We need the next station for our school training line, 40 a year. It's a pneumatic pick-and-place station that throws out wrong lids and passes on the good ones. It stands with a neighbour's index plate on its right and a conveyor behind it. Students should see two different ways of holding and moving a part, and be able to follow every wire and tube. Teachers want to switch in 16 hidden electrical faults, kept under lock.

Lids are 34 mm across, 10 to 15 high and 0.1 kg at most. Their undersides sit 1008 mm above the floor at all three places, each on a smaller boss, so the edge is free for 5 mm below. Measured from the station's middle, x to the right and y toward the conveyor: wrong lids stop at x 284, y 92. Good ones stop at x 243, y 183. The workpiece waits at x 7, y 302, and takes a lid up to 1.5 mm off centre. The conveyor frame has two M8 holes for docking, 930 above the floor, at x -63 and x 150. Leave room for four rejected lids. One rejection plus one transfer should take 10 s at most. With the tools at rest, stay within 600 wide, 750 deep and 1500 high, and under 45 kg so two people can carry it.

The classroom has 230 V, and we get 60 W of it. Air is 0.5 MPa, never set above 0.6. It needs Ethernet and ten wired signals to the neighbours. After an emergency stop no cylinder may keep pushing, and nothing moves until someone presses reset and then start. We're a pneumatics machine shop, so the cylinders are to be our own make. There won't be any moulding or casting tools for this one.

## Design

**Two pick points, two machines**

A pneumatic axis has two good positions, its ends. The job has four places: two picks, a reject place and the conveyor. One arm for all of them would need middle stops, so I use two simple units, which also gives the students their two ways of holding a part: vacuum for the wrong lid, a gripper for the good one.

For the transfer, pick and place lie 264 mm apart. A straight slide would need that whole stroke and a body longer still. A half turn about the midpoint, x 125, y 242.5, needs only an arm of 132 mm, so I swing. The gripper must also lift. Other lids stand up to 1023 high, and 25 mm of lift brings the fingertips from 1005 to 1030, which clears them by 7 mm.

The reject unit reaches 100 mm, drops 50 mm, and pulls the lid back over a chute. I point it 26.5° to the rear. Retracting then opens the distance between cups and gripper, centre to centre, from 99 to 143 mm; square to the table it would open only to 107.

**Stand and table**

Standard 40 x 40 aluminium profile, sawn, drilled and tapped, makes the stand. A welded steel frame would be heavier to carry and would offer no slots. The table is slotted planks, with slots along x, 44 mm apart. The three base plates slide along these and have slots of their own the other way; the swing unit's allow 13 mm in all. A drilled plate would fix the tools before the neighbours' true positions are known. Each post stands on one screw from below, and a dowel stops it turning. Two laser-cut tabs meet the conveyor's M8 holes.

**Reaching out without twisting**

A single round cylinder lets its rod turn, so it needs a separate guide. Two rods in one flat body guide themselves. The reach cylinder has two bores of 15, the drop cylinder two of 10.

The worst load on the reach rods is the drop cylinder stalled on a lid: 2 x 78.5 mm² x 0.6 MPa = 94 N, about 160 mm beyond the body. Shared by two 7.94 mm rods, that is 47 x 160 / 49 mm³ = 153 MPa, which hardened shafting carries easily: even its soft core yields only at some 350 MPa.

Both bodies are 6063, extruded with their bores and switch grooves, then reamed and hard anodised. Milling from solid would mean deep bores and undercut grooves in every piece. Rods are chromed shafting, bushes are bronze, and retaining rings close the ends. The drop cylinder has rings without lugs, since a 6 mm rod in a 12 mm seat leaves only 3 mm a side.

Three 8 mm cups stand on a 20 mm circle, their lips 2.6 mm inside the lid's rim. At 60 kPa of vacuum they hold 3 x 50 mm² x 0.06 = 9 N against a lid of 1 N. A vacuum switch confirms the catch. The drop has a switch only at the top, because a taller lid may stop it early.

The chute is folded 304 sheet, 1.52 thick and polished, at 29°. Its slope is 190 long and ends in a flat run-out with a lip. One screw holds it while its foot rests on the table.

**Lift and swing on one rod**

Stacking a lift cylinder on a rotary one would make the rotary carry the cylinder and its hoses. Instead one rod does both. It slides through a square hole in a pinion, and a lift piston below swivels on its end.

A 16 mm piston drives the rack: 201 mm² x 0.5 MPa = 100 N, on a 10 mm pitch radius, so 1.0 N·m. Arm and gripper come to roughly 0.0055 kg·m², so torque is ample and stopping is the real question. At 240°/s they carry about 0.048 J, or 0.064 J with a lid. The polyurethane pad on each stop bolt takes ½ x 28 N/mm x 2² = 0.056 J. The throttled exhaust must take the rest, and hold back the driving air, which is to be tested with a lid at 0.6 MPa. The rack then ends on the bolt's steel rim, and each end can be set by 5° either way.

Rack and pinion are 42CrMo4, cut from bar sold hardened, so the broached square keeps its size. The rod's flats are induction hardened and ground, with 0.02 of play. With 0.04 of backlash, the gripper can be 0.6 mm off either way.

The arm is 12 mm aluminium plate, slit and clamped on the flats.

**A gripper that centres**

The piston's stem rocks two levers, which push the jaws 3.6 mm each. Closing force is 173 mm² x 0.5 = 86 N, or 43 x 7.5/9 = 36 N a jaw. The lid is held about 61 mm below a guide that bears over 24 mm, so friction of 0.15 leaves 36 / (1 + 2 x 0.15 x 61/24) = 20 N. At a friction of 0.2, two fingers hold 8 N.

Each finger has an upright V, 20 mm high, which takes any lid in the range; at 18, a 15 mm lid would fill it to the very top. Open, it passes the lid by 2.2 mm a side, more than the arm's play, and it centres the lid as it closes.

**Controls in sight**

The controls hang on an open punched grid on the front legs. A plain panel would need new holes for each change; here clip nuts go into any of the 684 windows that has no cross member behind it. Wires run in slotted ducts, and tubes and switch leads in ducts on the table. A wrapped loop follows the reach, and a free loop at the arm's tail allows for swing and lift.

Eight sensor lines and eight valve coils make exactly the 16 signals that the fault board can break. Two 8-way DIP switches on it put one pole in each signal's line; a valve coil draws 17 mA, and they may switch 25. The board's locked case is printed in PA12, as 40 a year pays for no mould; so is the jaw cover.

The emergency stop opens both channels of a safety relay, which cuts the valve outputs and a dump valve. Releasing the button restarts nothing; with a plain relay, one welded contact would switch the feed on again without reset.

Reset only closes the relay. The dump valve hangs on a controller output, fed through that relay, that goes off at every stop and on only at start. Fed by the relay alone, it would bring back the air at reset: the arm would rise, reach and drop draw in, and an unfinished swing run on to its end. At start the air returns slowly, sends the lift, reach and drop cylinders home and lets an unfinished swing run on. The arm may have sunk by then, so whether it rises in time to clear other lids is to be tested.

Controller, valves, air unit, sensors, seals, bearings and small fittings are bought.

**Building and servicing it**

Stand and table come first, then the grid, its devices already fitted on the bench. Each cylinder is built greased and checked for leaks before it goes on. Tubes, leads and wires follow, then duct covers, and last the stops and throttles. Switches come out along their grooves, and each twin-rod cylinder comes off with two screws.

**Check against the brief**

- Size at rest: met without the guard, open with it. About 515 of 600 wide over the gauge, 640 of 750 deep from mushroom button to swing stop, 1330 of 1500 high over the hose loop.
- Mass: about 36 kg estimated, which leaves 9 for guard, side feet and rod locks together; to be weighed with all three.
- Cycle: 1.2 s for a rejection, or 1.7 s if the lid is first lowered to the chute, and 2.4 s for a transfer at the set speeds, so at most 4.1 of the 10 s; met on paper, with valve and vacuum delays to be tested.
- Lid places: met. As drawn, cups and gripper come within 0.6 mm of all three, and slots and stop bolts take up the rest. The fingertips use 3 of the 5 mm free below the edge.
- Placing within 1.5 mm: 0.6 mm comes from the swing, a little more from bushes and jaws. To be tested.
- Lid heights: the gripper takes both, and a 15 mm lid ends 2 mm below the top of its V. The cups stop at 1023, the top of a 15 mm lid; for 10 mm lids the cylinder plate slides 5 mm down its column. Taller lids then take up to 94 N through the cups, to be tested.
- Four rejected lids: met, five fit in a row, 170 of the chute's 218 mm.
- Power: met. Controller, module, network switch, relay and valves draw about 23 of the 60 W, sensors and the supply's own loss a little more.
- 16 faults: met. All 16 signals pass through the locked case, and each has a switch of its own there.
- Following every wire and tube: open. Grey covers hide them in the ducts, all tubes are black and all 24 V wires blue. Clear covers, and numbers at both ends, must be added.
- Air: forces are worked out for 0.5 and 0.6 MPa, but the regulator goes up to 0.85. It needs a stop at 0.6.
- Ten signals, Ethernet, docking holes: met. The signals, which run both ways, have ten terminals, nine wired to inputs and one to an output, with eight more outputs free; the network switch takes the line's cable; the tabs' holes are 930 up, at x -63 and 150.
- Emergency stop: met by the circuit. The mushroom has two NC contacts, one for each channel of the safety relay, and either one drops it. How fast the air vents is to be tested.
- Nothing moves before start: not met yet. Reset leaves the dump valve shut, so no cylinder gets air until start. But arm and cups may sink by their own weight, and air still venting may start cylinders toward home. Both upright slides need rod locks that grip without air, which aren't in the model, and the venting has to be worked out.

The weak spots stay open. A stop also releases the lid, and the buyer has yet to say whether it may fall; without locks, the arm may sink 25 mm and the cups 50. The 32 mm lift bore is far stronger than its load: coming down on something solid at 0.6 MPa it gives 415 N x 132 mm = 55 N·m, about 460 MPa in the rod's square. A smaller bore, or a regulator of its own, must cut that force, and rod, arm and gripper be worked out for what is left. There is no guard, so hands must stay out. A clear guard round both tools, wherever they reach, must see to that, its door switched into the stop circuit. Its gaps toward the neighbours, and its fit within 750 deep and the 9 kg left, have to be worked out. Undocked, some 70 N sideways at table height tips the station (36 kg on feet 354 apart), so it must be bolted to the conveyor before use. Until then, removable side feet on the floor rails must keep it upright; their reach has to be worked out with the guard on. And the extruded cylinder bodies, with the lift barrel and the rack housing, need four dies of their own, for about 4 to 6 m a year of each section. That makes sense only if other cylinders share them, and it isn't costed; it has to be, against milling, before any die is ordered.

The guard, the side feet and the rod locks aren't in the model that follows, and I can't release it for a classroom before they are.

design.py (build123d, millimetres) builds the pieces and their assembly, and ends with product, the parts list, where each made piece names the folder of its shop programs. Its other words: bodies: what moves as one, the first standing still; joins: how the copies of a body hold; joints: a tree, each at 0 in the pose drawn; stops: copies that meet at the end of a range; loops: pins that close a linkage; couples: gears, screws, belts and cables; cables: drawn only; order: each copy with the way it comes from, and how far; show: about six seconds of the product at work; along: threaded on before the wire is fixed; bends: pressed aside as the other moves; yearly: how many are made in a year; spec: the ratings, loads, sizes and flows of such a product; drives: what moves each axis; tools: tool points with their payload. Part 1 of 5:

FILE: design.py
"""Lid rejection and transfer station of a teaching line: a two-axis vacuum handler and a swing-and-lift gripper arm, all pneumatic."""
import functools
import math
from collections import namedtuple

from build123d import *


PX, NX, PY, NY, PZ, NZ = (1, 0, 0), (-1, 0, 0), (0, 1, 0), (0, -1, 0), (0, 0, 1), (0, 0, -1)
PITCH = {2.5: 0.45, 3: 0.5, 4: 0.7, 5: 0.8, 6: 1, 8: 1.25, 10: 1.5}  # ISO metric coarse
CORE = {2.5: 2.05, 3: 2.5, 4: 3.3, 5: 4.2, 6: 5, 8: 6.8}
CLEAR = {2.5: 2.9, 3: 3.4, 4: 4.5, 5: 5.5, 6: 6.6, 8: 9, 10: 10.5}
LEAD_IN = 0.3
EDGE_BREAK = 0.3  # on the cut edges of grid and button panel
PLAY = 0.04  # off a shaft that runs or slips in a reamed hole
COATED_PLAY = 0.07  # off a shaft that runs in a hard anodised hole
GLAND = {1: 0.88, 1.5: 1.33}  # by its cord, the room for a sliding O-ring: 11 to 12% of squeeze
SEAL_ANGLE, SEAL_LEAD, SEAL_EDGE = 20, 0.35, 1  # an O-ring's lead-in by ISO 3601-2: degrees, width a side, and the radius into the bore
DOWEL_FIT, DOWEL_DEPTH = 0.03, {3: 3.5, 4: 4.5}  # reamed so much under where a dowel is pressed in, and over where it slips in
LID_D = 34  # the lids that both tools handle, 10 to 15 high

# T-slots: opening, lip, half width of the cavity, depth
SLOT_8, SLOT_6, EDGE_SLOT = (8.2, 4.3, 10, 12.2), (6.2, 3.2, 7.5, 9.2), (8.2, 4.3, 8, 12.2)
SLOT_DEPTH = SLOT_8[3]
TABLE_SCREW_SINK = SLOT_DEPTH + 1.5

# Stand
PROFILE, CAP_T = 40, 4
RAIL_X, RAIL_TOP, RAIL_Y, RAIL_L = 177, 95, -284, 545
FOOT_Y, FOOT_D = (-245, 222), 80
LEG_Y, LEG_L = (-119, 96), 753
CROSS_Z, CROSS_L = 175, 2 * RAIL_X - PROFILE
TOP_RAIL_Z, TOP_RAIL_Y, TOP_RAIL_L = RAIL_TOP + LEG_L + PROFILE / 2, -238, 457

# Table
TABLE_W, TABLE_D, TABLE_T, TABLE_Z, EDGE_W = 450, 565, 22, 910, 35
TABLE_MID = TABLE_Z - TABLE_T / 2
EDGE_VOID = (23.7, 17)  # its middle from the outer face, and its size
SLOT_PITCH, PLANK_L, INNER_D = 44, TABLE_W - 2 * EDGE_W, TABLE_D - 2 * EDGE_W
PLANK_W = 4 * SLOT_PITCH
REAR_PLANK_W = INNER_D - 2 * PLANK_W
PLANK_Y = [-INNER_D / 2 + k * PLANK_W for k in range(3)]
SLOT_Y = [PLANK_Y[0] + SLOT_PITCH * (k + 0.5) for k in range(11)]
TOP_SCREW_Y = [PLANK_Y[0] + SLOT_PITCH * k for k in (1, 2, 5, 7, 9, 10)]
PORT_IN = 6  # screw ports lie so far inside a plank's edges
SIDE_SCREW_Y = [y + s for y, w in zip(PLANK_Y, (PLANK_W, PLANK_W, REAR_PLANK_W)) for s in (PORT_IN, w - PORT_IN)]
END_SCREW_X = (-110, 110)
WIRE_HOLE, TABLE_HOLE_D = (70, -232), 22  # under the front duct
HOSE_HOLE, HOSE_HOLE_D, HOSE_MOUNT_X = (-171, TABLE_D / 2 - EDGE_VOID[0]), 16, (70, -70)  # the air rises inside the face that docks to the conveyor
TAB_W, TAB_H, TAB_X, TAB_HOLE_Z, TAB_DROP = 30, 56, (-63, 150), 31, 10

# Button panel
SHEET_T, PANEL_H, PANEL_SCREW_X = 3.04, 81, (-174, 0, 174)
PANEL_Y, PANEL_TOP, BUTTON_Z = -TABLE_D / 2 - SHEET_T, TABLE_Z - 1, 862
BUTTON_X, BUTTON_HOLE = [-125 + 50 * k for k in range(6)], 22.5  # IEC 60947-5-1 operator holes

# Electrical grid
GRID_T, GRID_W, GRID_Z = 1.52, 386, (97, 845)
GRID_BACK = LEG_Y[0] - PROFILE / 2
GRID_Y = GRID_BACK - GRID_T
MESH, MESH_PITCH, MESH_COUNT, MESH_Z = (21.5, 9), (25, 12.5), (12, 57), 120
GRID_SCREW_Z, GRID_SLOT = (139, 485, 831), 7
DUCT_W, DUCT_WALL, DUCT_SLOT, DUCT_PITCH, COVER_LAP = 30, 1.5, 4.6, 10, 8
DEEP_DUCT, LOW_DUCT, RISER = 61, 42, 25
UPRIGHT_X, UPRIGHT_Z, UPRIGHT_L, UPRIGHT_SCREWS = 147, 130, 670, (220, 470, 745)
CROSS_DUCT_Z, CROSS_DUCT_L, MESH_SCREW_X = [145 + 187.5 * k for k in range(4)], 2 * UPRIGHT_X - DUCT_W, 112.5
DIN_Z, DIN_L, DIN_W, DIN_H = (232.5, 607.5, 795), 262, 35, 7.5  # EN 60715 rail
TERMINAL_W, CLAMPS = 5.1, ((25, 32), (11, 48))  # a terminal's two levels: from its middle, and from the grid
EARTH_AT, EARTH_STUD = (0, 106), 5  # in the grid's solid margin
MAINS_AT, MAINS_SCREWS = (3.5 * MESH_PITCH[0], MESH_Z + 15 * MESH_PITCH[1]), (-MESH_PITCH[0], MESH_PITCH[0])  # behind the grid
AIR_INLET_AT = (MAINS_AT[0], MESH_Z + 35 * MESH_PITCH[1])  # behind the grid
DUMP_AT, DUMP_PORTS = (-1.5 * MESH_PITCH[0], MESH_Z + 45 * MESH_PITCH[1]), (-40, -8)  # behind the grid; the heights of its inlets and outlets
RELAY_X, RELAY_W, RELAY_COLUMNS, RELAY_CLAMPS = -130, 17.5, (3.25, 8.75, 14.25), ((38, 42), (24, 62))  # behind the panel; its clamps' levels are given like a terminal's
PLC_X, PLC_W, MODULE_W, SWITCH_X, SUPPLY_X, BREAKER_X = -95, 110, 45, 102, 70, 112
SENSORS = 8  # seven reed switches and the vacuum switch; their wires enter the signal module from below

# Fault box: x across, y up, z toward the viewer, from the middle of its back
BOX_AT, BOX_W, BOX_H, BOX_D, BOX_WALL, LID_T = (19, GRID_Y, 432.5), 138, 84, 47, 3, 6
BOX_FEET = [(x - BOX_AT[0], y) for x in (-44, 82) for y in (-37.5, 37.5)]
BOARD_W, BOARD_H, BOARD_T, BOARD_Z = 130, 66, 1.6, 14
BOARD_HOLES = [(x, y) for x in (-46, 46) for y in (-29, 29)]
POLES, POLE_PITCH, HEADER_X = 18, 3.5, 61
FAULT_SWITCH_Y, FAULT_LAMP_AT = (-7, 17), (-20, 5)  # clear of the open lid's tail
POLE_Y = [((POLES - 1) / 2 - k) * POLE_PITCH for k in range(POLES)]
LOCK_AT, LOCK_D, LOCK_FLATS = (18, 4), 12, 10.5
HINGE_Y, HINGE_Z, HINGE_BOSS, LID_GAP = -24, BOX_D - LID_T / 2, 4, 0.5
CAM_L = BOX_H / 2 - BOX_WALL - LOCK_AT[1] - 2.5

# Air unit on the right front leg
AIR_X, AIR_T, AIR_Y, AIR_Z, SPACER_L = RAIL_X + PROFILE / 2, 5, (-186, -102), (733, 770), 10
AIR_SCREW_Z, REGULATOR, REGULATOR_SCREWS = (743, 760), (232, -156, 730), ((-165, 744), (-147, 744))
INLET_Y, GAUGE, OUTLET_Y = -223, (34, -35, 42), (38, 48)  # its ports are ISO 7, 1/8

# Ducts and valves on the table
FRONT_DUCT, LEFT_DUCT, BRANCH_DUCT = (-188, -232, 290), (-173, -217, 457), (-158, 120, 188)  # start x, start y, length
VALVE_RAIL, VALVE_X, VALVE_PITCH = (-148, SLOT_Y[3] - 7, 188), -65, 10.5
VALVE_PORT_Y, VALVE_PORT_Z, SILENCER_X = -60, (13, 23), (-14, 5.5 * VALVE_PITCH + 8)

# Reject unit: u along the reach, v to the rear, from the middle of the column
COLUMN, COLUMN_AT, REJECT_ANGLE, COLUMN_TOP = 45, (52, 24), 26.5, 1310
PLATE_T, HEAD_SINK = 10, 5
BASE_TOP = TABLE_Z + PLATE_T
DOWEL_R = {8: 18.4, 6: 11.9}  # by its diameter: a dowel stands between the lips of a post's slot
COLUMN_BASE, COLUMN_SLOTS, COLUMN_SLOT_V = (-98, 52, -34, 56), (-88, 40), (-18, 32)
COLUMN_BASE_HOLE = (-37, 2)  # a spare M5 fixing
REACH_Z, REACH_PLATE, REACH_PLATE_SCREWS = 1175.5, (156, 84), (-35, 35)
TONGUE = (SLOT_8[0] - 0.1, 2)  # on the back of the reach plate
RISER_Z, RISER_L, RISER_SCREWS = 966, 255, (1000, 1190)
EJECTOR_AT, VACUUM_SWITCH_AT, UNIT_SCREWS = (-50, -14), (-50, 16), (-9, 9)  # behind the cylinder plate
Twin = namedtuple("Twin", "bore seat rod pitch width thick length stroke gap plate screw hub magnet cord fixings dowels fixing tool")
REACH = Twin(bore=15, seat=17, rod=7.938, pitch=25, width=56, thick=20, length=156, stroke=100, gap=8, plate=10,
             screw=4, hub=6.5, magnet=13, cord=1.5, fixings=(72, 125), dowels=(30, 136), fixing=4, tool=(4, 22.5))
DROP = Twin(bore=10, seat=12, rod=6 - PLAY, pitch=20, width=46, thick=17, length=102, stroke=50, gap=7, plate=6,
            screw=3, hub=5, magnet=9, cord=1, fixings=(40, 58), dowels=(33, 80), fixing=3, tool=(3, 17.5))
# inside of a twin cylinder, from its rear face
SEAT_L, RING_Z, RING_W, PLUG_L, PORT_Z, PISTON_Z, PISTON_L, MAGNET_L, BUMPER_L = 7, 1, 1.1, 4.9, 9.5, 11, 6, 3, 2
ROD_Z, BUSH_SEAL_Z, MAGNET_PLAY, FLOAT = PISTON_Z + PISTON_L + MAGNET_L, 9, 0.1, 0.4
SWITCH_W, SWITCH_H, SWITCH_L, SWITCH_NECK, SWITCH_LIP = 4, 3.7, 26, 3, 1
RING_GROOVE = {12: 12.5, 17: 17.8, 18: 19}  # DIN 472
REAMING, RELIEF = 0.6, 1  # bores are extruded so much smaller, and opened so much where a seal passes a port on its way in
PLUG_STEP = 0.6  # a plug seals in a bore so much wider than the piston's, which runs on past the port
PLUG_FLANGE, PLUG_GROOVE = 1.2, (2.5, 1.5)  # from a plug's outer face: its flange, and the start and width of its seal's groove
PLUG_Z, PLUG_SEAL_Z = SEAT_L - PLUG_L, PLUG_GROOVE[0] + PLUG_GROOVE[1] / 2
STOP_BOLT, STOP_HEAD, STOP_CAP = (4, 10), (7, 2), (6, 2)  # the return stroke ends on a polyurethane cap, bonded on the stop bolt's low head
REACH_SIDE_HOLES, DROP_SIDE_HOLES = (-17, 17), (43.5, 82)  # spare M3 fixings
ADAPTER_T, ADAPTER_Z = 8, (-37.5, 28.5)
ADAPTER_SEAT = (REACH.thick - 2 + 0.05, 1.5)  # a channel that takes the reach cylinder's end plate
REACH_V = -COLUMN / 2 - PLATE_T - REACH.thick / 2
ADAPTER_U = REACH.length / 2 + REACH.gap + REACH.plate
DROP_U, DROP_TOP = ADAPTER_U + ADAPTER_T + DROP.thick / 2, 1223
CUP_PLATE_T, CUP_PLATE_L, CUP_SHOULDER, CUP_Y = 4, 55, 1, 26
CUP_R = LID_D / 2 - 7  # the cups' lips stay 2.6 inside the lid's rim
CUPS = [(CUP_R * math.cos(math.radians(a)), CUP_Y + CUP_R * math.sin(math.radians(a))) for a in (210, 330, 90)]
BARBS = (-2.5, 2.5)

# Chute
CHUTE_POST, CHUTE_POST_AT, CHUTE_ANGLE, CHUTE_POST_TOP = 30, (154, 84), 41.5, 1020
CHUTE_BASE, CHUTE_SLOTS, CHUTE_SLOT_Y = (-38, 38, -32, 28), (-29, 29), (-18, 14)
CHUTE_T, CHUTE_W, CHUTE_L, CHUTE_WALL, CHUTE_SLOPE, RUN_OUT, CHUTE_LIP = 1.52, 84, 190, 17, 29, 28, 8
CHUTE_SCREW_Z, CHUTE_RELIEF, RUN_OUT_W, CHUTE_CORNER = 10.5, 18, CHUTE_W - 8, 3
CHUTE_FOOT = (-139, TABLE_Z + 2 * CHUTE_T * (1 - math.cos(math.radians(CHUTE_SLOPE))))  # the run-out lies on the table
CHUTE_SCREW_X = (CHUTE_SCREW_Z * math.sin(math.radians(CHUTE_SLOPE)) - CHUTE_FOOT[0]) / math.cos(math.radians(CHUTE_SLOPE))

# Rotary-linear unit: from the axis of its rod
SWING_AT, ARM_ANGLE, LIFT, SWING = (125, 242.5), -27, 25, 180
POST_Y, POST_TOP = SWING_AT[1] - COLUMN, 1034
SWING_BASE, SWING_SLOTS, SWING_SLOT_Y = (-45, 68, -52, 28), (-35, 55), (-38, 19)
COLUMN_DOWEL, CHUTE_DOWEL, SWING_DOWEL = 90, CHUTE_ANGLE + 90, 180  # degrees round each post
SIDE_PLATE_Y, SIDE_PLATE_Z, SIDE_SCREW_Z, BARREL_SCREW_Y = (-66, 23), (942, 1019), (962, 981, 1000), 15
BARREL_Z, BARREL_L, LIFT_BORE, LIFT_BORE_L, BARREL_CORNER = 946, 117, 32, 56, 17.5
BOTTOM_T, SPIGOT_D, SPIGOT_L, LIFT_PISTON_L = 12, LIFT_BORE - 0.1, 9, 14
LIFT_BUSH, LIFT_BUSH_FLANGE = (18, 14), (22, 4)
LIFT_PISTON_TOP = BARREL_Z + LIFT_BORE_L - LIFT_BUSH_FLANGE[1] - BUMPER_L
LIFT_PORT_Z, BOTTOM_PORT_Z, LIFT_GROOVES = LIFT_BORE_L - 2.5, -5.5, (-8, 8)
LIFT_SEAL_Z, LIFT_MAGNET, BOTTOM_SEAL_SEAT = 11, (LIFT_BORE - 5, 3, 4), (LIFT_BORE + 4, 1.2)
LIFT_ENTRY_Z, LIFT_ROD_SEAL_Z = 89, 14
SWING_ROD, ROD_FLATS, STUB, STUB_L = 12, 9, 8, LIFT_PISTON_L + 0.1
FLATS_PLAY, FLATS_RAMP, SQUARE_CORNER = 0.02, 15, 0.4  # ground flats in a broached square; they run out at so many degrees, to pass the rod seal
HOUSING_W, HOUSING_L, HOUSING_H, RACK_COVER_T = 48, 110, 32, 6
HOUSING_Z = BARREL_Z + BARREL_L + HOUSING_H / 2
MODULE, TEETH, RACK_BORE, RACK_X, RACK_L, RACK_FLAT, RACK_GAPS = 1, 20, 16, 13, 76, 54, 15
PITCH_R = MODULE * TEETH / 2
RACK_TRAVEL, RACK_TIP = math.radians(SWING) * PITCH_R, RACK_X - PITCH_R + MODULE
BACKLASH, RACK_SPIGOT, RACK_PISTON_L, RACK_SEAL_SEAT = 0.04, 8, (RACK_L - RACK_FLAT) / 2, (RACK_BORE + 3.5, 0.8)
RACK_SEAL_Z, RACK_MAGNET = 3.5, 12  # with a piston run on to its cover, the seals are still clear of the pinion's bore and of the ports
STOP_Y, RACK_MAGNET_Y = (RACK_L + RACK_TRAVEL) / 2, RACK_L / 2 - 0.2 - MAGNET_L / 2
SWING_SWITCH_Y = RACK_MAGNET_Y - RACK_TRAVEL / 2
# A stop bolt's pad (28 N/mm) brakes the arm, and gives way to the air from 0.4 MPa on, so that the rack always ends on the bolt's steel rim
ANGLE_BOLT, ANGLE_BOLT_L, ANGLE_SEAL_T, PAD, PAD_PROUD = 8, 14, 1.5, (4.5, 8), 2
BEARING, PILOT_L = (17, 26, 5), 1.5  # 6803
GEAR_L, PILOT_D = HOUSING_H - 2 * (BEARING[2] + PILOT_L), BEARING[1] - 0.06
RACK_PORT_Y, RACK_GROOVE_Z, COVER_SCREWS = HOUSING_L / 2 - 4, 10, [(x, z) for x in (-19, 15) for z in (-12.5, 12.5)]
RACK_RELIEF_Y = RACK_PORT_Y - 2.3  # here the piston seals enter the bore, past the ports
BOSS_D, BOSS_T, BOSS_SCREWS = 44, 7, ((0, 17), (-17, 0), (0, -17))
ARM_Z, ARM_T, ARM_W, ARM_TAIL, ARM_TIP, GRIP_R, TIE_X = 1149, 12, 36, -25, 150, 132, (22, 78)
SLIT, SLIT_END, PINCH_X = 1.5, 15, -15
SWING_ROD_L, FLATS_Z = ARM_Z + ARM_T - LIFT_PISTON_TOP, BARREL_Z + BARREL_L - 2 - LIFT_PISTON_TOP

# Gripper: from the middle of its top, x along the arm
GRIPPER, GRIP_BORE, GRIP_STROKE, GRIP_SCREWS = (34, 24, 45), 16, 3, ((13, -7.5), (-13, 7.5))
GRIP_DOWELS, GRIP_DOWEL, GRIP_FOOT_T = [(x, -y) for x, y in GRIP_SCREWS], (3, 8, 5), 4  # a dowel's diameter, length and depth in the arm
GRIP_PORTS, SIDE_GROOVE = ((5, -9.5), (-5, -21)), 1.5
GRIP_SEAT, GRIP_RELIEF_L = 18, 2.2 - GRIP_PORTS[0][1]
GRIP_FLOOR, GRIP_PISTON_L, GRIP_HUB, STEM, SPOOL, CHAMBER_Z = -23, 6, (9, 4), 6, (11, 7), -34
PIVOT_X, PIVOT_Z, LEVER_IN, LEVER_OUT, LEVER_T, TOE, LEVER_SLOT = 11.5, -39, 7.5, 9, 4.9, 4, (5, 10.5)
RETAINER, STEM_SEAL, STEM_Z, PIVOT_D = (11, 2), (round(STEM - COATED_PLAY + 2 * GLAND[1.5], 1), 2), PIVOT_Z - GRIP_STROKE / 2 - SPOOL[1] / 2, 4
LEVER_ANGLE = math.degrees(math.asin(GRIP_STROKE / 2 / LEVER_IN))
JAW_TRAVEL = GRIP_STROKE * LEVER_OUT / LEVER_IN
TOE_X = PIVOT_X + JAW_TRAVEL / 2
GUIDE, CHANNEL, WINDOW, GUIDE_SCREWS = (47, 24, 14.5), (12.1, 7.06), (14.4, 15.2, 8.4), [(x, y) for x in (-5, 5) for y in (-9, 9)]
JAW_X, JAW_SLIDER, POST_X, POST_W, JAW_L = (-0.5, 23.5), (12, 7), (13, 19.5), 8, 39
JAW_Z, JAW_NOTCH, TOE_POCKET = -GRIPPER[2] - 0.03, (9.5, 0.1), (8.2, 5.3)
GRIP_COVER, GRIP_COVER_TOP, GRIP_COVER_WALL = (51, 28, 21.5), -40, 1.6
FINGER, FINGER_TOP, FINGER_SEAT, FINGER_SCREW_Z = (9, 12, 50), -69, 1, (-73.5, -81)
FINGER_SINK = (6.5, 3.4)  # DIN 974 counterbore for M3
FINGER_X = POST_X[1] - FINGER_SEAT
VEE_DEPTH, VEE_W, VEE_L, FINGER_LEAD = 1.4, 10, 20, 1  # they pass a lid by 2.2 a side, and grip it after 2.3 of their 3.6

# ---------------------------------------------------------------- features
Bore = namedtuple("Bore", "kind d at way depth through pilot lead")
Turning = namedtuple("Turning", "steps bore grooves inner")
FEATURES = []  # holes and turned outlines of the piece in hand


def piece(make):
    """Builds a piece once, and keeps its table of holes and turned outlines with it."""
    @functools.cache
    @functools.wraps(make)
    def built(*sizes):
        FEATURES.clear()
        part = make(*sizes)
        part.features = list(FEATURES)
        return part
    return built


def revolved(points, at=(0, 0, 0), way=PZ):
    """A solid of revolution from (radius, distance along the axis)."""
    face = Face(Wire.make_polygon([(r, 0, z) for r, z in points]))
    return Solid.revolve(face, 360, Axis.Z).moved(Plane(at, z_dir=way).location)


def block(x0, x1, y0, y1, z0, z1, r=0, axis=Axis.Z):
    solid = Solid.make_box(x1 - x0, y1 - y0, z1 - z0, Plane((x0, y0, z0)))
    return solid.fillet(r, solid.edges().filter_by(axis)) if r else solid


def rod(d, at, way, length):
    return Solid.make_cylinder(d / 2, length, Plane(at, z_dir=way))


def prism(points, z0, z1):
    return Solid.extrude(Face(Wire.make_polygon([(x, y, z0) for x, y in points])), (0, 0, z1 - z0))


def hexagon(flats, z0, z1):
    r = flats / math.sqrt(3)
    return prism([(r * math.cos(math.radians(60 * k)), r * math.sin(math.radians(60 * k))) for k in range(6)], z0, z1)


def cut(*solids):
    add(list(solids), mode=Mode.SUBTRACT)


def holes(kind, d, places, way, depth, through=False, pilot=0, lead=LEAD_IN):
    """Holes from each place along way. kind: drill, tap (depth is the thread's), flat (a counterbore), ream, bore, lead (a chamfer alone) or groove (for a retaining ring).
    pilot: how deep a tap's core hole goes, or how far below the mouth a groove lies."""
    r = d / 2
    if kind == "tap" and not through:
        pilot, core = pilot or depth + 3 * PITCH[d], CORE[d] / 2
        side = [(r, 0), (r, depth), (core, depth), (core, pilot), (0, pilot + 0.6 * core)]
    elif kind == "ream" and not through:
        pilot, core = depth + 0.8, r - 0.1
        side = [(r + lead, 0), (r, lead), (r, depth), (core, depth), (core, pilot), (0, pilot + 0.6 * core)]
    elif kind == "drill" and not through:
        side = [(r, 0), (r, depth), (0, depth + 0.6 * r)]
    elif kind == "lead":
        side = [(r + lead, 0), (r, lead), (0, lead)]
    elif kind in ("ream", "bore") and lead:
        side = [(r + lead, 0), (r, lead), (r, depth), (0, depth)]
    else:
        side = [(r, pilot), (r, pilot + depth), (0, pilot + depth)]
    for at in places:
        FEATURES.append(Bore(kind, d, tuple(at), way, depth, through, pilot, lead))
        cut(revolved([(0, side[0][1]), *side], at, way))


def seal_bores(kind, d, places, way, depth, room, lead=SEAL_LEAD, through=False):
    """Bored or reamed holes that an O-ring enters over a lead-in with a rounded edge; kind lead is the lead-in alone. room: the diameter of the hole that it comes from."""
    r, length = d / 2, lead / math.tan(math.radians(SEAL_ANGLE))
    side = Face(Wire.make_polygon([(0, 0, 0), (r + lead, 0, 0), (r, 0, length), (r, 0, depth), (0, 0, depth)]))
    side = side.fillet_2d(SEAL_EDGE, side.vertices().group_by(Axis.Z)[1])
    for at in places:
        FEATURES.extend([Bore(kind, d, tuple(at), way, depth, through, 0, 0), Bore("taper", d, tuple(at), way, length, False, room, lead)])
        cut(Solid.revolve(side, 360, Axis.Z).moved(Plane(at, z_dir=way).location))


def turned(steps, bore=0, grooves=(), inner=(), z=0):
    """A turned body along z. steps: (diameter, length); grooves and inner grooves: (diameter, z, width). Its ends are chamfered."""
    side, start, c = [], z, LEAD_IN
    for d, length in steps:
        side += [(d / 2, z), (d / 2, z + length)]
        z += length
    side = [(side[0][0] - c, start), (side[0][0], start + c), *side[1:-1], (side[-1][0], z - c), (side[-1][0] - c, z)]
    FEATURES.append(Turning(side, bore, grooves, inner))
    add(revolved([(0, start), *side, (0, z)]))
    if bore:
        cut(rod(bore, (0, 0, start), PZ, z - start))
    for d, at, w in grooves:
        cut(revolved([(d / 2, at), (50, at), (50, at + w), (d / 2, at + w)]))
    for d, at, w in inner:
        cut(rod(d, (0, 0, at), PZ, w))


def piston_groove(bore, z):
    """For a sliding O-ring of cord 1.5 at z."""
    return bore - 2 * GLAND[1.5], z - 1, 2


def rod_groove(d, z, cord=1.5):
    """For an O-ring at z, in which a rod of d slides."""
    return round(d + 2 * GLAND[cord], 2), z - cord / 2 - 0.25, cord + 0.5


def t_slot(slot):
    """A T-slot that opens toward +y at y = 0."""
    opening, lip, half, depth = slot
    right = [(opening / 2, 1), (opening / 2, -lip), (half, -lip), (half, -1.5 * lip), (opening / 2 + 0.2, -depth)]
    return [(-x, y) for x, y in right] + right[::-1]


def switch_groove():
    """Opens toward +y at y = 0."""
    right = [(SWITCH_NECK / 2, 1), (SWITCH_NECK / 2, -SWITCH_LIP), (SWITCH_W / 2, -SWITCH_LIP), (SWITCH_W / 2, -SWITCH_H)]
    return [(-x, y) for x, y in right] + right[::-1]


def square_section(size):
    slot, core = (SLOT_8, CORE[8]) if size >= PROFILE else (SLOT_6, CORE[6])
    void = size / 2 - 2 - (slot[2] + 2.5)
    with BuildSketch() as section:
        RectangleRounded(size, size, 3)
        with PolarLocations(size / 2, 4):
            Polygon(*t_slot(slot), align=None, rotation=-90, mode=Mode.SUBTRACT)
        Circle(core / 2, mode=Mode.SUBTRACT)
        if void > 3:
            with GridLocations(size - 4 - void, size - 4 - void, 2, 2):
                Rectangle(void, void, mode=Mode.SUBTRACT)
    return section.sketch


def plank_section(width):
    """x across the plank from its front edge, y up from its top; slots above and below alternate."""
    upper = [SLOT_PITCH * (k + 0.5) for k in range(int(width // SLOT_PITCH))]
    lower = [x + SLOT_PITCH / 2 for x in upper[:-1]]
    with BuildSketch() as section:
        Rectangle(width, TABLE_T, align=(Align.MIN, Align.MAX))
        with Locations([(x, 0) for x in upper]):
            Polygon(*t_slot(SLOT_8), align=None, mode=Mode.SUBTRACT)
        with Locations([(x, -TABLE_T) for x in lower]):
            Polygon(*t_slot(SLOT_8), align=None, rotation=180, mode=Mode.SUBTRACT)
        with Locations([(x, 5 - TABLE_T) for x in upper] + [(x, -5) for x in lower]):
            Rectangle(19, 5.5, mode=Mode.SUBTRACT)
        with Locations((PORT_IN, -TABLE_T / 2), (width - PORT_IN, -TABLE_T / 2)):
            Circle(CORE[4] / 2, mode=Mode.SUBTRACT)
    return section.sketch


def edge_section():
    """y outward, with the slotted face at y = 0."""
    with BuildSketch() as section:
        Rectangle(TABLE_T, EDGE_W, align=(Align.CENTER, Align.MAX))
        fillet(section.vertices().group_by(Axis.Y)[-1], 1.5)
        Polygon(*t_slot(EDGE_SLOT), align=None, mode=Mode.SUBTRACT)
        with Locations((0, -EDGE_VOID[0])):
            Rectangle(EDGE_VOID[1], EDGE_VOID[1], mode=Mode.SUBTRACT)
    return section.sketch


def slot_bolts(d, head, heights, sink=SLOT_DEPTH):
    """Screws through a square profile, their heads sunk in the slot on its +y side."""
    places = [(0, PROFILE / 2, z) for z in heights]
    holes("drill", CLEAR[d], places, NY, PROFILE, True)
    holes("flat", head, places, NY, sink)


# ---------------------------------------------------------------- stand and table
@piece
def make_floor_rail():
    with BuildPart() as p:
        extrude(square_section(PROFILE), RAIL_L)
        slot_bolts(8, 14, [y - RAIL_Y for y in LEG_Y])
        holes("drill", CLEAR[10], [(0, PROFILE / 2, y - RAIL_Y) for y in FOOT_Y], NY, PROFILE, True)
    return p.part


@piece
def make_top_rail():
    with BuildPart() as p:
        extrude(square_section(PROFILE), TOP_RAIL_L)
        slot_bolts(6, 11, [y - TOP_RAIL_Y for y in TOP_SCREW_Y], TABLE_SCREW_SINK)
        legs = [(0, -PROFILE / 2, y - TOP_RAIL_Y) for y in LEG_Y]
        holes("drill", CLEAR[8], legs, PY, PROFILE, True)
        holes("flat", 14, legs, PY, SLOT_DEPTH)
    return p.part


def tapped_core(d, z, way):
    holes("tap", d, [(0, 0, z)], way, 22)


@piece
def make_leg():
    with BuildPart() as p:
        extrude(square_section(PROFILE), LEG_L)
        tapped_core(8, 0, PZ)
        tapped_core(8, LEG_L, NZ)
        holes("drill", 7, [(PROFILE / 2 - SLOT_DEPTH, 0, CROSS_Z - RAIL_TOP)], NX, PROFILE - 2 * SLOT_DEPTH, True)  # for the key of the cross member's screw
    return p.part


@piece
def make_cross_member():
    with BuildPart() as p:
        extrude(square_section(PROFILE), CROSS_L)
        tapped_core(8, 0, PZ)
        tapped_core(8, CROSS_L, NZ)
    return p.part


def plank(width, edge=None, cable_way=False):
    """Along z, which lies along the table's x. edge: the way into the side that carries an end edge."""
    with BuildPart() as p:
        extrude(plank_section(width), PLANK_L)
        for z, way in ((0, PZ), (PLANK_L, NZ)):
            holes("tap", 4, [(x, -TABLE_T / 2, z) for x in (PORT_IN, width - PORT_IN)], way, 10)
        if edge:
            holes("tap", 4, [(0 if edge == PX else width, -TABLE_T / 2, x + PLANK_L / 2) for x in END_SCREW_X], edge, 9)
        if cable_way:
            holes("flat", TABLE_HOLE_D, [(WIRE_HOLE[1] - PLANK_Y[0], 0, WIRE_HOLE[0] + PLANK_L / 2)], NY, TABLE_T, True)
    return p.part


@piece
def make_front_plank():
    return plank(PLANK_W, PX, True)


@piece
def make_middle_plank():
    return plank(PLANK_W)


@piece
def make_rear_plank():
    return plank(REAR_PLANK_W, NX)


def edge(length, screws, hose_way=False):
    with BuildPart() as p:
        extrude(edge_section(), length)
        holes("drill", CLEAR[4], [(0, -SLOT_DEPTH, s + length / 2) for s in screws], NY, EDGE_W - SLOT_DEPTH, True)
        if hose_way:
            holes("flat", HOSE_HOLE_D, [(-TABLE_T / 2, -EDGE_VOID[0], HOSE_HOLE[0] + length / 2)], PX, TABLE_T, True)
    return p.part


@piece
def make_side_edge():
    return edge(INNER_D, SIDE_SCREW_Y)


@piece
def make_end_edge():
    return edge(PLANK_L, END_SCREW_X)


@piece
def make_rear_edge():
    return edge(PLANK_L, END_SCREW_X, True)


def link_tab_outline():
    with BuildSketch() as s:
        with Locations((0, TAB_H / 2 - TAB_DROP)):
            RectangleRounded(TAB_W, TAB_H, 2)
        Circle(CLEAR[5] / 2, mode=Mode.SUBTRACT)
        with Locations((0, TAB_HOLE_Z)):
            Circle(CLEAR[8] / 2, mode=Mode.SUBTRACT)
    return s.sketch


@piece
def make_link_tab():
    """Ties the station to the conveyor behind it."""
    with BuildPart() as p:
        extrude(link_tab_outline(), SHEET_T)
    return p.part


def button_panel_outline():
    with BuildSketch() as s:
        with Locations((0, PANEL_TOP - PANEL_H / 2 - BUTTON_Z)):
            Rectangle(PLANK_L, PANEL_H)
        fillet(s.vertices().group_by(Axis.Y)[0], 10)
        with Locations([(x, 0) for x in BUTTON_X]):
            Circle(BUTTON_HOLE / 2, mode=Mode.SUBTRACT)
        with Locations([(x, TABLE_MID - BUTTON_Z) for x in PANEL_SCREW_X]):
            Circle(CLEAR[5] / 2, mode=Mode.SUBTRACT)
    return s.sketch


@piece
def make_button_panel():
    with BuildPart() as p:
        extrude(button_panel_outline(), SHEET_T)
    return p.part


@piece
def make_grid():
    """y is the height above the floor."""
    def window(x, y, w, h):
        return Wire.make_polygon([(x - w / 2, y - h / 2), (x + w / 2, y - h / 2), (x + w / 2, y + h / 2), (x - w / 2, y + h / 2)])
    mesh = [window((i - (MESH_COUNT[0] - 1) / 2) * MESH_PITCH[0], MESH_Z + k * MESH_PITCH[1], *MESH) for i in range(MESH_COUNT[0]) for k in range(MESH_COUNT[1])]
    slot = SlotCenterToCenter(GRID_SLOT, CLEAR[5], rotation=90).wire()
    screws = [slot.moved(Pos(x, z + GRID_SLOT / 2)) for x in (-RAIL_X, RAIL_X) for z in GRID_SCREW_Z] + [Wire.make_circle(EARTH_STUD / 2, Plane((*EARTH_AT, 0)))]
    with BuildPart() as p:
        extrude(Face(window(0, sum(GRID_Z) / 2, GRID_W, GRID_Z[1] - GRID_Z[0]), mesh + screws), GRID_T, dir=PZ)
    return p.part


# ---------------------------------------------------------------- fault box and air bracket
@piece
def make_fault_case():
    """A frame, open to the grid, with the lid let in between its side walls."""
    w, h, rim = BOX_W / 2, BOX_H / 2, BOX_D - LID_T
    wi, hi = w - BOX_WALL, h - BOX_WALL
    with BuildPart() as p:
        with BuildSketch():
            RectangleRounded(BOX_W, BOX_H, 2)
            Rectangle(2 * wi, 2 * hi, mode=Mode.SUBTRACT)
        extrude(amount=BOX_D)
        add(block(-wi, wi, hi - 7, hi, rim - 2.6, rim))  # ledge that the lid shuts on and the cam catches
        for x, y in BOX_FEET:
            add(block(x - 4.5, x + 4.5, y - 4, y + 4, 0, 12))
            cut(rod(4, (x, y, 0), PZ, 8))
        for x, y in BOARD_HOLES:
            add(block(x - 4.5, x + 4.5, *sorted((y - math.copysign(4, y), math.copysign(hi, y))), BOARD_Z + BOARD_T, BOARD_Z + BOARD_T + 8))
            cut(rod(4, (x, y, BOARD_Z + BOARD_T), PZ, 6.5))
        cut(*[block(x, x + BOX_WALL, -BOARD_H / 2 + 0.5, BOARD_H / 2 - 0.5, 0, BOARD_Z + BOARD_T + 10.5) for x in (-w, wi)])  # the terminals stand out here
        for s in (-1, 1):  # hinge bosses, and stops for the open lid's tail
            add(rod(LID_T, (s * wi, HINGE_Y, HINGE_Z), (-s, 0, 0), HINGE_BOSS))
            add(block(*sorted((s * wi, s * (wi - 7))), HINGE_Y + LID_T / 2, HINGE_Y + 10, 30, rim - 0.4))
        cut(rod(2.3, (-w, HINGE_Y, HINGE_Z), PX, BOX_W))  # pilots for the hinge screws
    return p.part


@piece
def make_fault_lid():
    """It tips forward; its tail, below the hinge, swings in against the case's stops."""
    w, h, notch = BOX_W / 2 - BOX_WALL - LID_GAP, BOX_H / 2 - BOX_WALL - LID_GAP, LID_T / 2 + LID_GAP
    with BuildPart() as p:
        add(block(-w, w, 0.3 - h, h, BOX_D - LID_T, BOX_D))
        for s in (-1, 1):
            cut(block(*sorted((s * w, s * (w - HINGE_BOSS))), HINGE_Y - notch, HINGE_Y + notch, 0, BOX_D))
            cut(rod(3.3, (s * w, HINGE_Y, HINGE_Z), (-s, 0, 0), HINGE_BOSS + 10))
        with BuildSketch(Plane((*LOCK_AT, BOX_D))):
            Circle(LOCK_D / 2 + 0.15)
            Rectangle(LOCK_FLATS + 0.3, 2 * LOCK_D, mode=Mode.INTERSECT)
        extrude(amount=-LID_T, mode=Mode.SUBTRACT)
    return p.part


@piece
def make_fault_board():
    """Each signal's track runs from its left pole through a switch to the right pole opposite; 0 V runs straight across."""
    with BuildPart() as p:
        with BuildSketch():
            Rectangle(BOARD_W, BOARD_H)
            with Locations(BOARD_HOLES):
                Circle(1.6, mode=Mode.SUBTRACT)
        extrude(amount=BOARD_T)
    return p.part


def plate_outline(x0, x1, y0, y1, r=2):
    with BuildSketch() as s:
        with Locations(((x0 + x1) / 2, (y0 + y1) / 2)):
            RectangleRounded(x1 - x0, y1 - y0, r)
    return s.sketch


@piece
def make_air_bracket():
    """x is the station's y, y its height."""
    with BuildPart() as p:
        extrude(plate_outline(*AIR_Y, *AIR_Z, 4), AIR_T)
        holes("drill", CLEAR[5], [(LEG_Y[0], z, AIR_T) for z in AIR_SCREW_Z], NZ, AIR_T, True)
        holes("drill", CLEAR[4], [(y, z, AIR_T) for y, z in REGULATOR_SCREWS], NZ, AIR_T, True)
    return p.part


@piece
def make_air_spacer():
    with BuildPart() as p:
        turned([(12, SPACER_L)], CLEAR[4])
    return p.part


# ---------------------------------------------------------------- supports
def adjusting_slot(x, span):
    with BuildSketch() as s:
        with Locations((x, sum(span) / 2)):
            SlotCenterToCenter(span[1] - span[0], CLEAR[6], rotation=90)
    return s.sketch


def dowel_at(d, angle):
    return DOWEL_R[d] * math.cos(math.radians(angle)), DOWEL_R[d] * math.sin(math.radians(angle))


def base_plate(size, slots, span, screw, head, dowel_angle, spare=()):
    """The post stands on the origin, drawn down by one screw from below and kept from turning by a dowel of the same size."""
    with BuildPart() as p:
        extrude(plate_outline(*size), PLATE_T)
        for x in slots:
            extrude(adjusting_slot(x, span), PLATE_T, mode=Mode.SUBTRACT)
        holes("drill", CLEAR[screw], [(0, 0, 0)], PZ, PLATE_T, True)
        holes("flat", head, [(0, 0, 0)], PZ, HEAD_SINK)
        holes("ream", screw - DOWEL_FIT, [(*dowel_at(screw, dowel_angle), PLATE_T)], NZ, PLATE_T, True)
        holes("tap", 5, [(x, y, PLATE_T) for x, y in spare], NZ, PLATE_T, True)
    return p.part


@piece
def make_column_base():
    return base_plate(COLUMN_BASE, COLUMN_SLOTS, COLUMN_SLOT_V, 8, 15, COLUMN_DOWEL, [COLUMN_BASE_HOLE])


@piece
def make_swing_base():
    return base_plate(SWING_BASE, SWING_SLOTS, SWING_SLOT_Y, 8, 15, SWING_DOWEL)


@piece
def make_chute_base():
    return base_plate(CHUTE_BASE, CHUTE_SLOTS, CHUTE_SLOT_Y, 6, 11.5, CHUTE_DOWEL)


def post(size, top, screw):
    with BuildPart() as p:
        extrude(square_section(size), top - CAP_T - BASE_TOP)
        tapped_core(screw, 0, PZ)
    return p.part


@piece
def make_column():
    return post(COLUMN, COLUMN_TOP, 8)


@piece
def make_swing_post():
    return post(COLUMN, POST_TOP, 8)


@piece
def make_chute_post():
    return post(CHUTE_POST, CHUTE_POST_TOP, 6)


def bend_sector(angle):
    """The section of a bend that starts at the origin, heads along +x and turns up."""
    t, a = CHUTE_T, math.radians(angle)
    def on(r, f):
        return (r * math.sin(a * f), 2 * t - r * math.cos(a * f), 0)
    return Face(Wire([Edge.make_three_point_arc(on(2 * t, 0), on(2 * t, 0.5), on(2 * t, 1)), Edge.make_line(on(2 * t, 1), on(t, 1)),
                      Edge.make_three_point_arc(on(t, 1), on(t, 0.5), on(t, 0)), Edge.make_line(on(t, 0), on(2 * t, 0))]))


def flanges(plane, width, *legs):
    """Bends (angle) and flats (length) in turn, from the plane's origin along its x; the width lies along its z. The free corners are rounded."""
    solids, t = [], CHUTE_T
    for k, (angle, length) in enumerate(legs, 1):
        solids.append(Solid.extrude(bend_sector(angle), (0, 0, width)).moved(plane.location))
        plane = Plane(plane.location * Pos(0, 2 * t) * Rot(0, 0, angle) * Pos(0, -2 * t))
        flat = block(0, length, 0, t, 0, width)
        if k == len(legs):
            flat = flat.fillet(CHUTE_CORNER, flat.edges().filter_by(Axis.Y).group_by(Axis.X)[-1])
        solids.append(flat.moved(plane.location))
        plane = Plane(plane.location * Pos(length, 0))
    return solids


@piece
def make_chute():
    """x runs up the slope from the bend at its foot; the floor's underside is z = 0."""
    t, flat, wall = CHUTE_T, CHUTE_W / 2 - 2 * CHUTE_T, CHUTE_L - CHUTE_RELIEF
    with BuildPart() as p:
        add(block(CHUTE_RELIEF, CHUTE_L, -flat, flat, 0, t))
        add(block(0, CHUTE_RELIEF, -RUN_OUT_W / 2, RUN_OUT_W / 2, 0, t))
        add(flanges(Plane((CHUTE_RELIEF, flat, 0), PY, PX), wall, (90, CHUTE_WALL - 2 * t)))
        add(flanges(Plane((CHUTE_L, -flat, 0), NY, NX), wall, (90, CHUTE_WALL - 2 * t)))
        add(flanges(Plane((0, -RUN_OUT_W / 2, 0), NX, PY), RUN_OUT_W, (CHUTE_SLOPE, RUN_OUT), (90, CHUTE_LIP - 2 * t)))
        cut(rod(CLEAR[4], (CHUTE_SCREW_X, CHUTE_W / 2, CHUTE_SCREW_Z), NY, t))
    return p.part


# ---------------------------------------------------------------- reject unit
@piece
def make_reach_plate():
    """x along the reach, y up; z = 0 lies on the column, and a tongue in its slot keeps the plate level."""
    w, h = REACH_PLATE
    with BuildPart() as p:
        extrude(plate_outline(-w / 2, w / 2, -h / 2, h / 2), PLATE_T)
        add(block(-TONGUE[0] / 2, TONGUE[0] / 2, -h / 2, h / 2, -TONGUE[1], 0))
        holes("drill", CLEAR[5], [(0, y, PLATE_T) for y in REACH_PLATE_SCREWS], NZ, PLATE_T + TONGUE[1], True)
        holes("ream", REACH.fixing - DOWEL_FIT, [(z - REACH.length / 2, 0, PLATE_T) for z in REACH.dowels], NZ, PLATE_T, True)
        holes("tap", REACH.fixing, [(z - REACH.length / 2, 0, PLATE_T) for z in REACH.fixings], NZ, PLATE_T, True)
        holes("tap", 3, [(x + s, y, PLATE_T) for x, y in (EJECTOR_AT, VACUUM_SWITCH_AT) for s in UNIT_SCREWS], NZ, PLATE_T, True)
    return p.part


def both(c, z, y=0):
    return [(x, y, z) for x in (-c.pitch / 2, c.pitch / 2)]


def bush_z(c):
    return ROD_Z + BUMPER_L + c.stroke


def ports_z(c):
    return PORT_Z, bush_z(c) - 3.5


def groove_x(c):
    return c.width / 2 - 4.7


def rod_seat(c):
    return c.plate // 4


def plug_seats(seat, bore, places, way, depth):
    """A seat for the plug's flange and retaining ring; below it, down to depth, the narrower bore that the plug seals, so its O-ring passes the ring's groove untouched."""
    floor = PLUG_Z + PLUG_FLANGE
    holes("bore", seat, places, way, floor)
    holes("groove", RING_GROOVE[seat], places, way, RING_W, pilot=RING_Z)
    seal_bores("bore", bore + PLUG_STEP, [Vector(at) + Vector(way) * floor for at in places], way, depth - floor, seat)


def twin_section(c):
    with BuildSketch() as s:
        RectangleRounded(c.width, c.thick, 1)
        with GridLocations(c.pitch, 0, 2, 1):
            Circle((c.bore - REAMING) / 2, mode=Mode.SUBTRACT)
        with Locations([(x, c.thick / 2) for x in (-groove_x(c), groove_x(c))]):
            Polygon(*switch_groove(), align=None, mode=Mode.SUBTRACT)
    return s.sketch


def twin_body(c, side_holes=()):
    """Along z from its rear face; switch grooves on +y; ports on both edges, drilled through to join the two bores."""
    relief = PISTON_Z + 1
    with BuildPart() as p:
        extrude(twin_section(c), c.length)
        plug_seats(c.seat, c.bore, both(c, 0), PZ, relief)
        seal_bores("ream", c.bore, both(c, relief), PZ, c.length - SEAT_L - relief, c.bore + PLUG_STEP, PLUG_STEP / 2, True)
        holes("flat", c.seat, both(c, c.length), NZ, SEAT_L)
        holes("lead", c.bore, both(c, c.length - SEAT_L), NZ, 0)
        holes("groove", RING_GROOVE[c.seat], both(c, c.length), NZ, RING_W, pilot=RING_Z)
        for x, way in ((-c.width / 2, PX), (c.width / 2, NX)):
            holes("tap", 5, [(x, 0, z) for z in ports_z(c)], way, 6, pilot=c.width / 2 + 1)
        holes("tap", 3, [(-c.width / 2, 0, z) for z in side_holes], PX, 4)
        holes("tap", 4, [(0, 0, c.length)], NZ, 9)
        fixings = [(0, c.thick / 2, z) for z in c.fixings]
        holes("drill", CLEAR[c.fixing], fixings, NY, c.thick, True)
        holes("flat", 2 * c.fixing, fixings, NY, c.fixing + 0.5)
        holes("ream", c.fixing + DOWEL_FIT, [(0, -c.thick / 2, z) for z in c.dowels], PY, DOWEL_DEPTH[c.fixing])
    return p.part


def twin_rod(c):
    length = c.length + c.gap + rod_seat(c) - ROD_Z
    with BuildPart() as p:
        turned([(c.rod, length)])
        holes("tap", c.screw, [(0, 0, 0)], PZ, 9)
        holes("tap", c.screw, [(0, 0, length)], NZ, 9)
    return p.part


def twin_piston(c):
    """The rod seats on its hub, so the magnet isn't pinched."""
    with BuildPart() as p:
        turned([(c.bore - 0.1, PISTON_L - MAGNET_PLAY), (c.hub, MAGNET_L + MAGNET_PLAY)], c.screw + 0.2, [piston_groove(c.bore, PISTON_L / 2)])
    return p.part


def rod_seal_groove(c):
    """Outer diameter, place in the bush, width."""
    return rod_groove(c.rod, 3, c.cord)


def twin_bush(c):
    spigot = c.length - SEAT_L - bush_z(c)
    with BuildPart() as p:
        turned([(c.bore - PLAY, spigot), (c.seat - FLOAT, PLUG_L)], round(c.rod), [(c.bore - 1.5, BUSH_SEAL_Z - 0.75, 1.5)], [rod_seal_groove(c)])
    return p.part


def plug(seat, bore):
    """Its flange lies under the retaining ring; its spigot carries an O-ring of cord 1, squeezed by a quarter."""
    with BuildPart() as p:
        turned([(seat - 0.1, PLUG_FLANGE), (bore + PLUG_STEP - PLAY, PLUG_L - PLUG_FLANGE)], 0, [(bore + PLUG_STEP - 1.5, *PLUG_GROOVE)])
    return p.part


def end_plate_outline(c):
    return plate_outline(1 - c.width / 2, c.width / 2 - 1, 1 - c.thick / 2, c.thick / 2 - 1, 1)


def twin_end_plate(c, side_holes=()):
    """The rods float in their seats until their screws are drawn up, with the slide run home."""
    d, x = c.tool
    with BuildPart() as p:
        extrude(end_plate_outline(c), c.plate)
        holes("drill", CLEAR[c.screw], both(c, 0), PZ, c.plate, True)
        holes("flat", round(c.rod) + FLOAT, both(c, 0), PZ, rod_seat(c))
        holes("flat", 2 * c.screw + 0.2, both(c, c.plate), NZ, 0.6 * c.screw + 0.2)
        holes("tap", d, [(-x, 0, 0), (x, 0, 0)], PZ, c.plate, True)
        holes("tap", 3, [(s, c.thick / 2 - 1, c.plate / 2) for s in side_holes], NY, 4)
    return p.part


@piece
def make_reach_body():
    return twin_body(REACH)


@piece
def make_reach_rod():
    return twin_rod(REACH)


@piece
def make_reach_piston():
    return twin_piston(REACH)


@piece
def make_reach_bush():
    return twin_bush(REACH)


@piece
def make_reach_plug():
    return plug(REACH.seat, REACH.bore)


@piece
def make_reach_end_plate():
    return twin_end_plate(REACH, REACH_SIDE_HOLES)


@piece
def make_drop_body():
    return twin_body(DROP, DROP_SIDE_HOLES)


@piece
def make_drop_rod():
    return twin_rod(DROP)


@piece
def make_drop_piston():
    return twin_piston(DROP)


@piece
def make_drop_bush():
    return twin_bush(DROP)


@piece
def make_drop_plug():
    return plug(DROP.seat, DROP.bore)


@piece
def make_drop_end_plate():
    return twin_end_plate(DROP)


@piece
def make_adapter():
    """y up from the reach axis; z = 0 lies on the reach cylinder's end plate."""
    screws = [(0, y, ADAPTER_T) for y in (-REACH.tool[1], REACH.tool[1])]
    seat, ears = ADAPTER_SEAT
    with BuildPart() as p:
        extrude(Pos(0, 0, -ears) * plate_outline(-DROP.width / 2, DROP.width / 2, *ADAPTER_Z, 1), ADAPTER_T + ears)
        cut(block(-seat / 2, seat / 2, *ADAPTER_Z, -ears, 0))
        holes("ream", DROP.fixing - DOWEL_FIT, [(0, DROP_TOP - z - REACH_Z, ADAPTER_T) for z in DROP.dowels], NZ, ADAPTER_T, True)
        holes("drill", CLEAR[4], screws, NZ, ADAPTER_T, True)
        holes("flat", 8, screws, NZ, 4.5)
        holes("tap", DROP.fixing, [(0, DROP_TOP - z - REACH_Z, ADAPTER_T) for z in DROP.fixings], NZ, ADAPTER_T, True)
    return p.part

@piece
def make_cup_plate():
    """In the drop cylinder's directions: y outward, z down. Its shoulder lies against the front of the end plate."""
    back = 1 - DROP.thick / 2
    with BuildPart() as p:
        extrude(Pos(0, 0, -CUP_SHOULDER) * plate_outline(1 - DROP.width / 2, DROP.width / 2 - 1, back, back + CUP_PLATE_L), CUP_PLATE_T + CUP_SHOULDER)
        cut(block(-DROP.width / 2, DROP.width / 2, back, -back, -CUP_SHOULDER, 0))
        holes("drill", CLEAR[3], [(x, 0, CUP_PLATE_T) for x in (-DROP.tool[1], DROP.tool[1])], NZ, CUP_PLATE_T, True)
        holes("drill", CLEAR[6], [(x, y, CUP_PLATE_T) for x, y in CUPS], NZ, CUP_PLATE_T + CUP_SHOULDER, True)
    return p.part


# ---------------------------------------------------------------- rotary-linear unit
@piece
def make_side_plate():
    """x is the station's y from the rod, y the height; it joins the post and the lift barrel."""
    post_screws = [(-COLUMN, z, PLATE_T) for z in SIDE_SCREW_Z]
    with BuildPart() as p:
        extrude(plate_outline(*SIDE_PLATE_Y, *SIDE_PLATE_Z), PLATE_T)
        holes("drill", CLEAR[5], post_screws + [(BARREL_SCREW_Y, z, PLATE_T) for z in SIDE_SCREW_Z], NZ, PLATE_T, True)
        holes("flat", 10, post_screws, NZ, 5.3)
    return p.part


def barrel_outline():
    return plate_outline(-COLUMN / 2, COLUMN / 2, -COLUMN / 2, COLUMN / 2)


def corners(z):
    return [(x, y, z) for x in (-BARREL_CORNER, BARREL_CORNER) for y in (-BARREL_CORNER, BARREL_CORNER)]


def barrel_section():
    with BuildSketch() as s:
        add(barrel_outline())
        Circle((SWING_ROD + 1) / 2, mode=Mode.SUBTRACT)
        with Locations([(-COLUMN / 2, y) for y in LIFT_GROOVES]):
            Polygon(*switch_groove(), align=None, rotation=90, mode=Mode.SUBTRACT)
    return s.sketch


def switch_entry(at, along, out):
    """Here a groove's lips are milled away, so that its switch can be lifted out."""
    l, w = SWITCH_L / 2 + 3, SWITCH_W / 2 + 0.2
    return Plane(at, along, out) * plate_outline(-l, l, -w, w, 1.7)


def lift_entries():
    return [switch_entry((-COLUMN / 2, y, LIFT_ENTRY_Z), PZ, NX) for y in LIFT_GROOVES]


def swing_entries():
    return [switch_entry((HOUSING_W / 2, -s * SWING_SWITCH_Y, s * RACK_GROOVE_Z), PY, PX) for s in (-1, 1)]


@piece
def make_lift_barrel():
    with BuildPart() as p:
        extrude(barrel_section(), BARREL_L)
        with Locations((0, 0, BARREL_L)):
            Cylinder(PILOT_D / 2, PILOT_L, align=(Align.CENTER, Align.CENTER, Align.MIN))  # pilot for the rack housing, and its bearing's shoulder
        for entry in lift_entries():
            extrude(entry, -SWITCH_H, mode=Mode.SUBTRACT)
        holes("flat", BOTTOM_SEAL_SEAT[0], [(0, 0, 0)], PZ, BOTTOM_SEAL_SEAT[1])
        holes("bore", LIFT_BORE, [(0, 0, BOTTOM_SEAL_SEAT[1])], PZ, LIFT_BORE_L - BOTTOM_SEAL_SEAT[1])
        holes("bore", LIFT_BUSH[0], [(0, 0, LIFT_BORE_L)], PZ, LIFT_BUSH[1] + 1)
        holes("flat", 22, [(0, 0, BARREL_L + PILOT_L)], NZ, PILOT_L)
        holes("tap", 4, corners(0), PZ, 9)
        holes("tap", 4, [(x, y, BARREL_L) for x, y in BOSS_SCREWS], NZ, 12)
        holes("tap", 5, [(COLUMN / 2, BARREL_SCREW_Y, z - BARREL_Z) for z in SIDE_SCREW_Z], NX, 7)
        holes("tap", 5, [(0, COLUMN / 2, LIFT_PORT_Z)], NY, 5, pilot=8)
    return p.part


@piece
def make_bottom_cover():
    """z = 0 lies on the barrel; its spigot ends the down stroke."""
    with BuildPart() as p:
        extrude(barrel_outline(), -BOTTOM_T)
        Cylinder(SPIGOT_D / 2, SPIGOT_L, align=(Align.CENTER, Align.CENTER, Align.MIN))
        holes("flat", 20, [(0, 0, SPIGOT_L)], NZ, SPIGOT_L + BOTTOM_T - 3)
        holes("drill", CLEAR[4], corners(-BOTTOM_T), PZ, BOTTOM_T, True)
        holes("tap", 5, [(-COLUMN / 2, 0, BOTTOM_PORT_Z)], PX, 6, pilot=14)
    return p.part


@piece
def make_lift_bush():
    with BuildPart() as p:
        turned([LIFT_BUSH_FLANGE, (LIFT_BUSH[0] + 0.05, LIFT_BUSH[1])], SWING_ROD + 0.03, (), [rod_groove(SWING_ROD - PLAY, LIFT_ROD_SEAL_Z)])
    return p.part


@piece
def make_lift_piston():
    """It swivels on the rod's stub."""
    with BuildPart() as p:
        turned([(LIFT_BORE - 0.1, LIFT_PISTON_L)], STUB, [piston_groove(LIFT_BORE, LIFT_SEAL_Z), LIFT_MAGNET], [rod_groove(STUB - PLAY, LIFT_SEAL_Z)])
    return p.part


@piece
def make_swing_rod():
    """z = 0 is the shoulder on the piston. Four hardened flats carry the torque, and run out in ramps."""
    flat, rise = (ROD_FLATS - FLATS_PLAY) / 2, 2
    side = [(flat, SWING_ROD_L), (flat, FLATS_Z), (flat + rise, FLATS_Z - rise / math.tan(math.radians(FLATS_RAMP))), (flat + rise, SWING_ROD_L)]
    with BuildSketch(Plane.XZ) as cutter:
        Polygon(*side, align=None)
    with BuildPart() as p:
        turned([(STUB - PLAY, STUB_L), (SWING_ROD - PLAY, SWING_ROD_L)], z=-STUB_L)
        for angle in range(0, 360, 90):
            extrude(cutter.sketch.rotate(Axis.Z, angle), SWING_ROD, both=True, mode=Mode.SUBTRACT)
        holes("tap", 5, [(0, 0, -STUB_L)], PZ, 10)
    return p.part


def housing_section():
    """x is the housing's height, y its x."""
    with BuildSketch() as s:
        RectangleRounded(HOUSING_H, HOUSING_W, 1)
        with Locations([(z, HOUSING_W / 2) for z in (-RACK_GROOVE_Z, RACK_GROOVE_Z)]):
            Polygon(*switch_groove(), align=None, mode=Mode.SUBTRACT)
    return s.sketch


@piece
def make_rack_housing():
    w, l, h = HOUSING_W / 2, HOUSING_L / 2, HOUSING_H / 2
    with BuildPart() as p:
        extrude(Plane((0, 0, 0), PZ, PY) * housing_section(), l, both=True)
        for entry in swing_entries():
            extrude(entry, -SWITCH_H, mode=Mode.SUBTRACT)
        holes("bore", BEARING[1] - 0.02, [(0, 0, h)], NZ, HOUSING_H, True)
        holes("drill", CLEAR[4], [(x, y, h) for x, y in BOSS_SCREWS], NZ, HOUSING_H, True)
        for y, way in ((-l, PY), (l, NY)):
            holes("flat", RACK_SEAL_SEAT[0], [(RACK_X, y, 0)], way, RACK_SEAL_SEAT[1])
            holes("flat", RACK_BORE + RELIEF, [(RACK_X, y + way[1] * RACK_SEAL_SEAT[1], 0)], way, l - RACK_SEAL_SEAT[1] - RACK_RELIEF_Y)
            seal_bores("lead", RACK_BORE, [(RACK_X, -way[1] * RACK_RELIEF_Y, 0)], way, RACK_RELIEF_Y, RACK_BORE + RELIEF, LEAD_IN)
            holes("tap", 3, [(x, y, z) for x, z in COVER_SCREWS], way, 7)
        holes("ream", RACK_BORE, [(RACK_X, RACK_SEAL_SEAT[1] - l, 0)], PY, HOUSING_L - 2 * RACK_SEAL_SEAT[1], True, lead=0)
        holes("tap", 5, [(-w, y, 0) for y in (-RACK_PORT_Y, RACK_PORT_Y)], PX, 6, pilot=w + RACK_X - RACK_BORE / 2 + 1)
    return p.part


@piece
def make_rack_cover():
    with BuildPart() as p:
        extrude(plate_outline(-HOUSING_W / 2, HOUSING_W / 2, -HOUSING_H / 2, HOUSING_H / 2, 1), RACK_COVER_T)
        holes("drill", CLEAR[3], [(x, z, RACK_COVER_T) for x, z in COVER_SCREWS], NZ, RACK_COVER_T, True)
        holes("tap", ANGLE_BOLT, [(RACK_X, 0, RACK_COVER_T)], NZ, RACK_COVER_T, True)
    return p.part
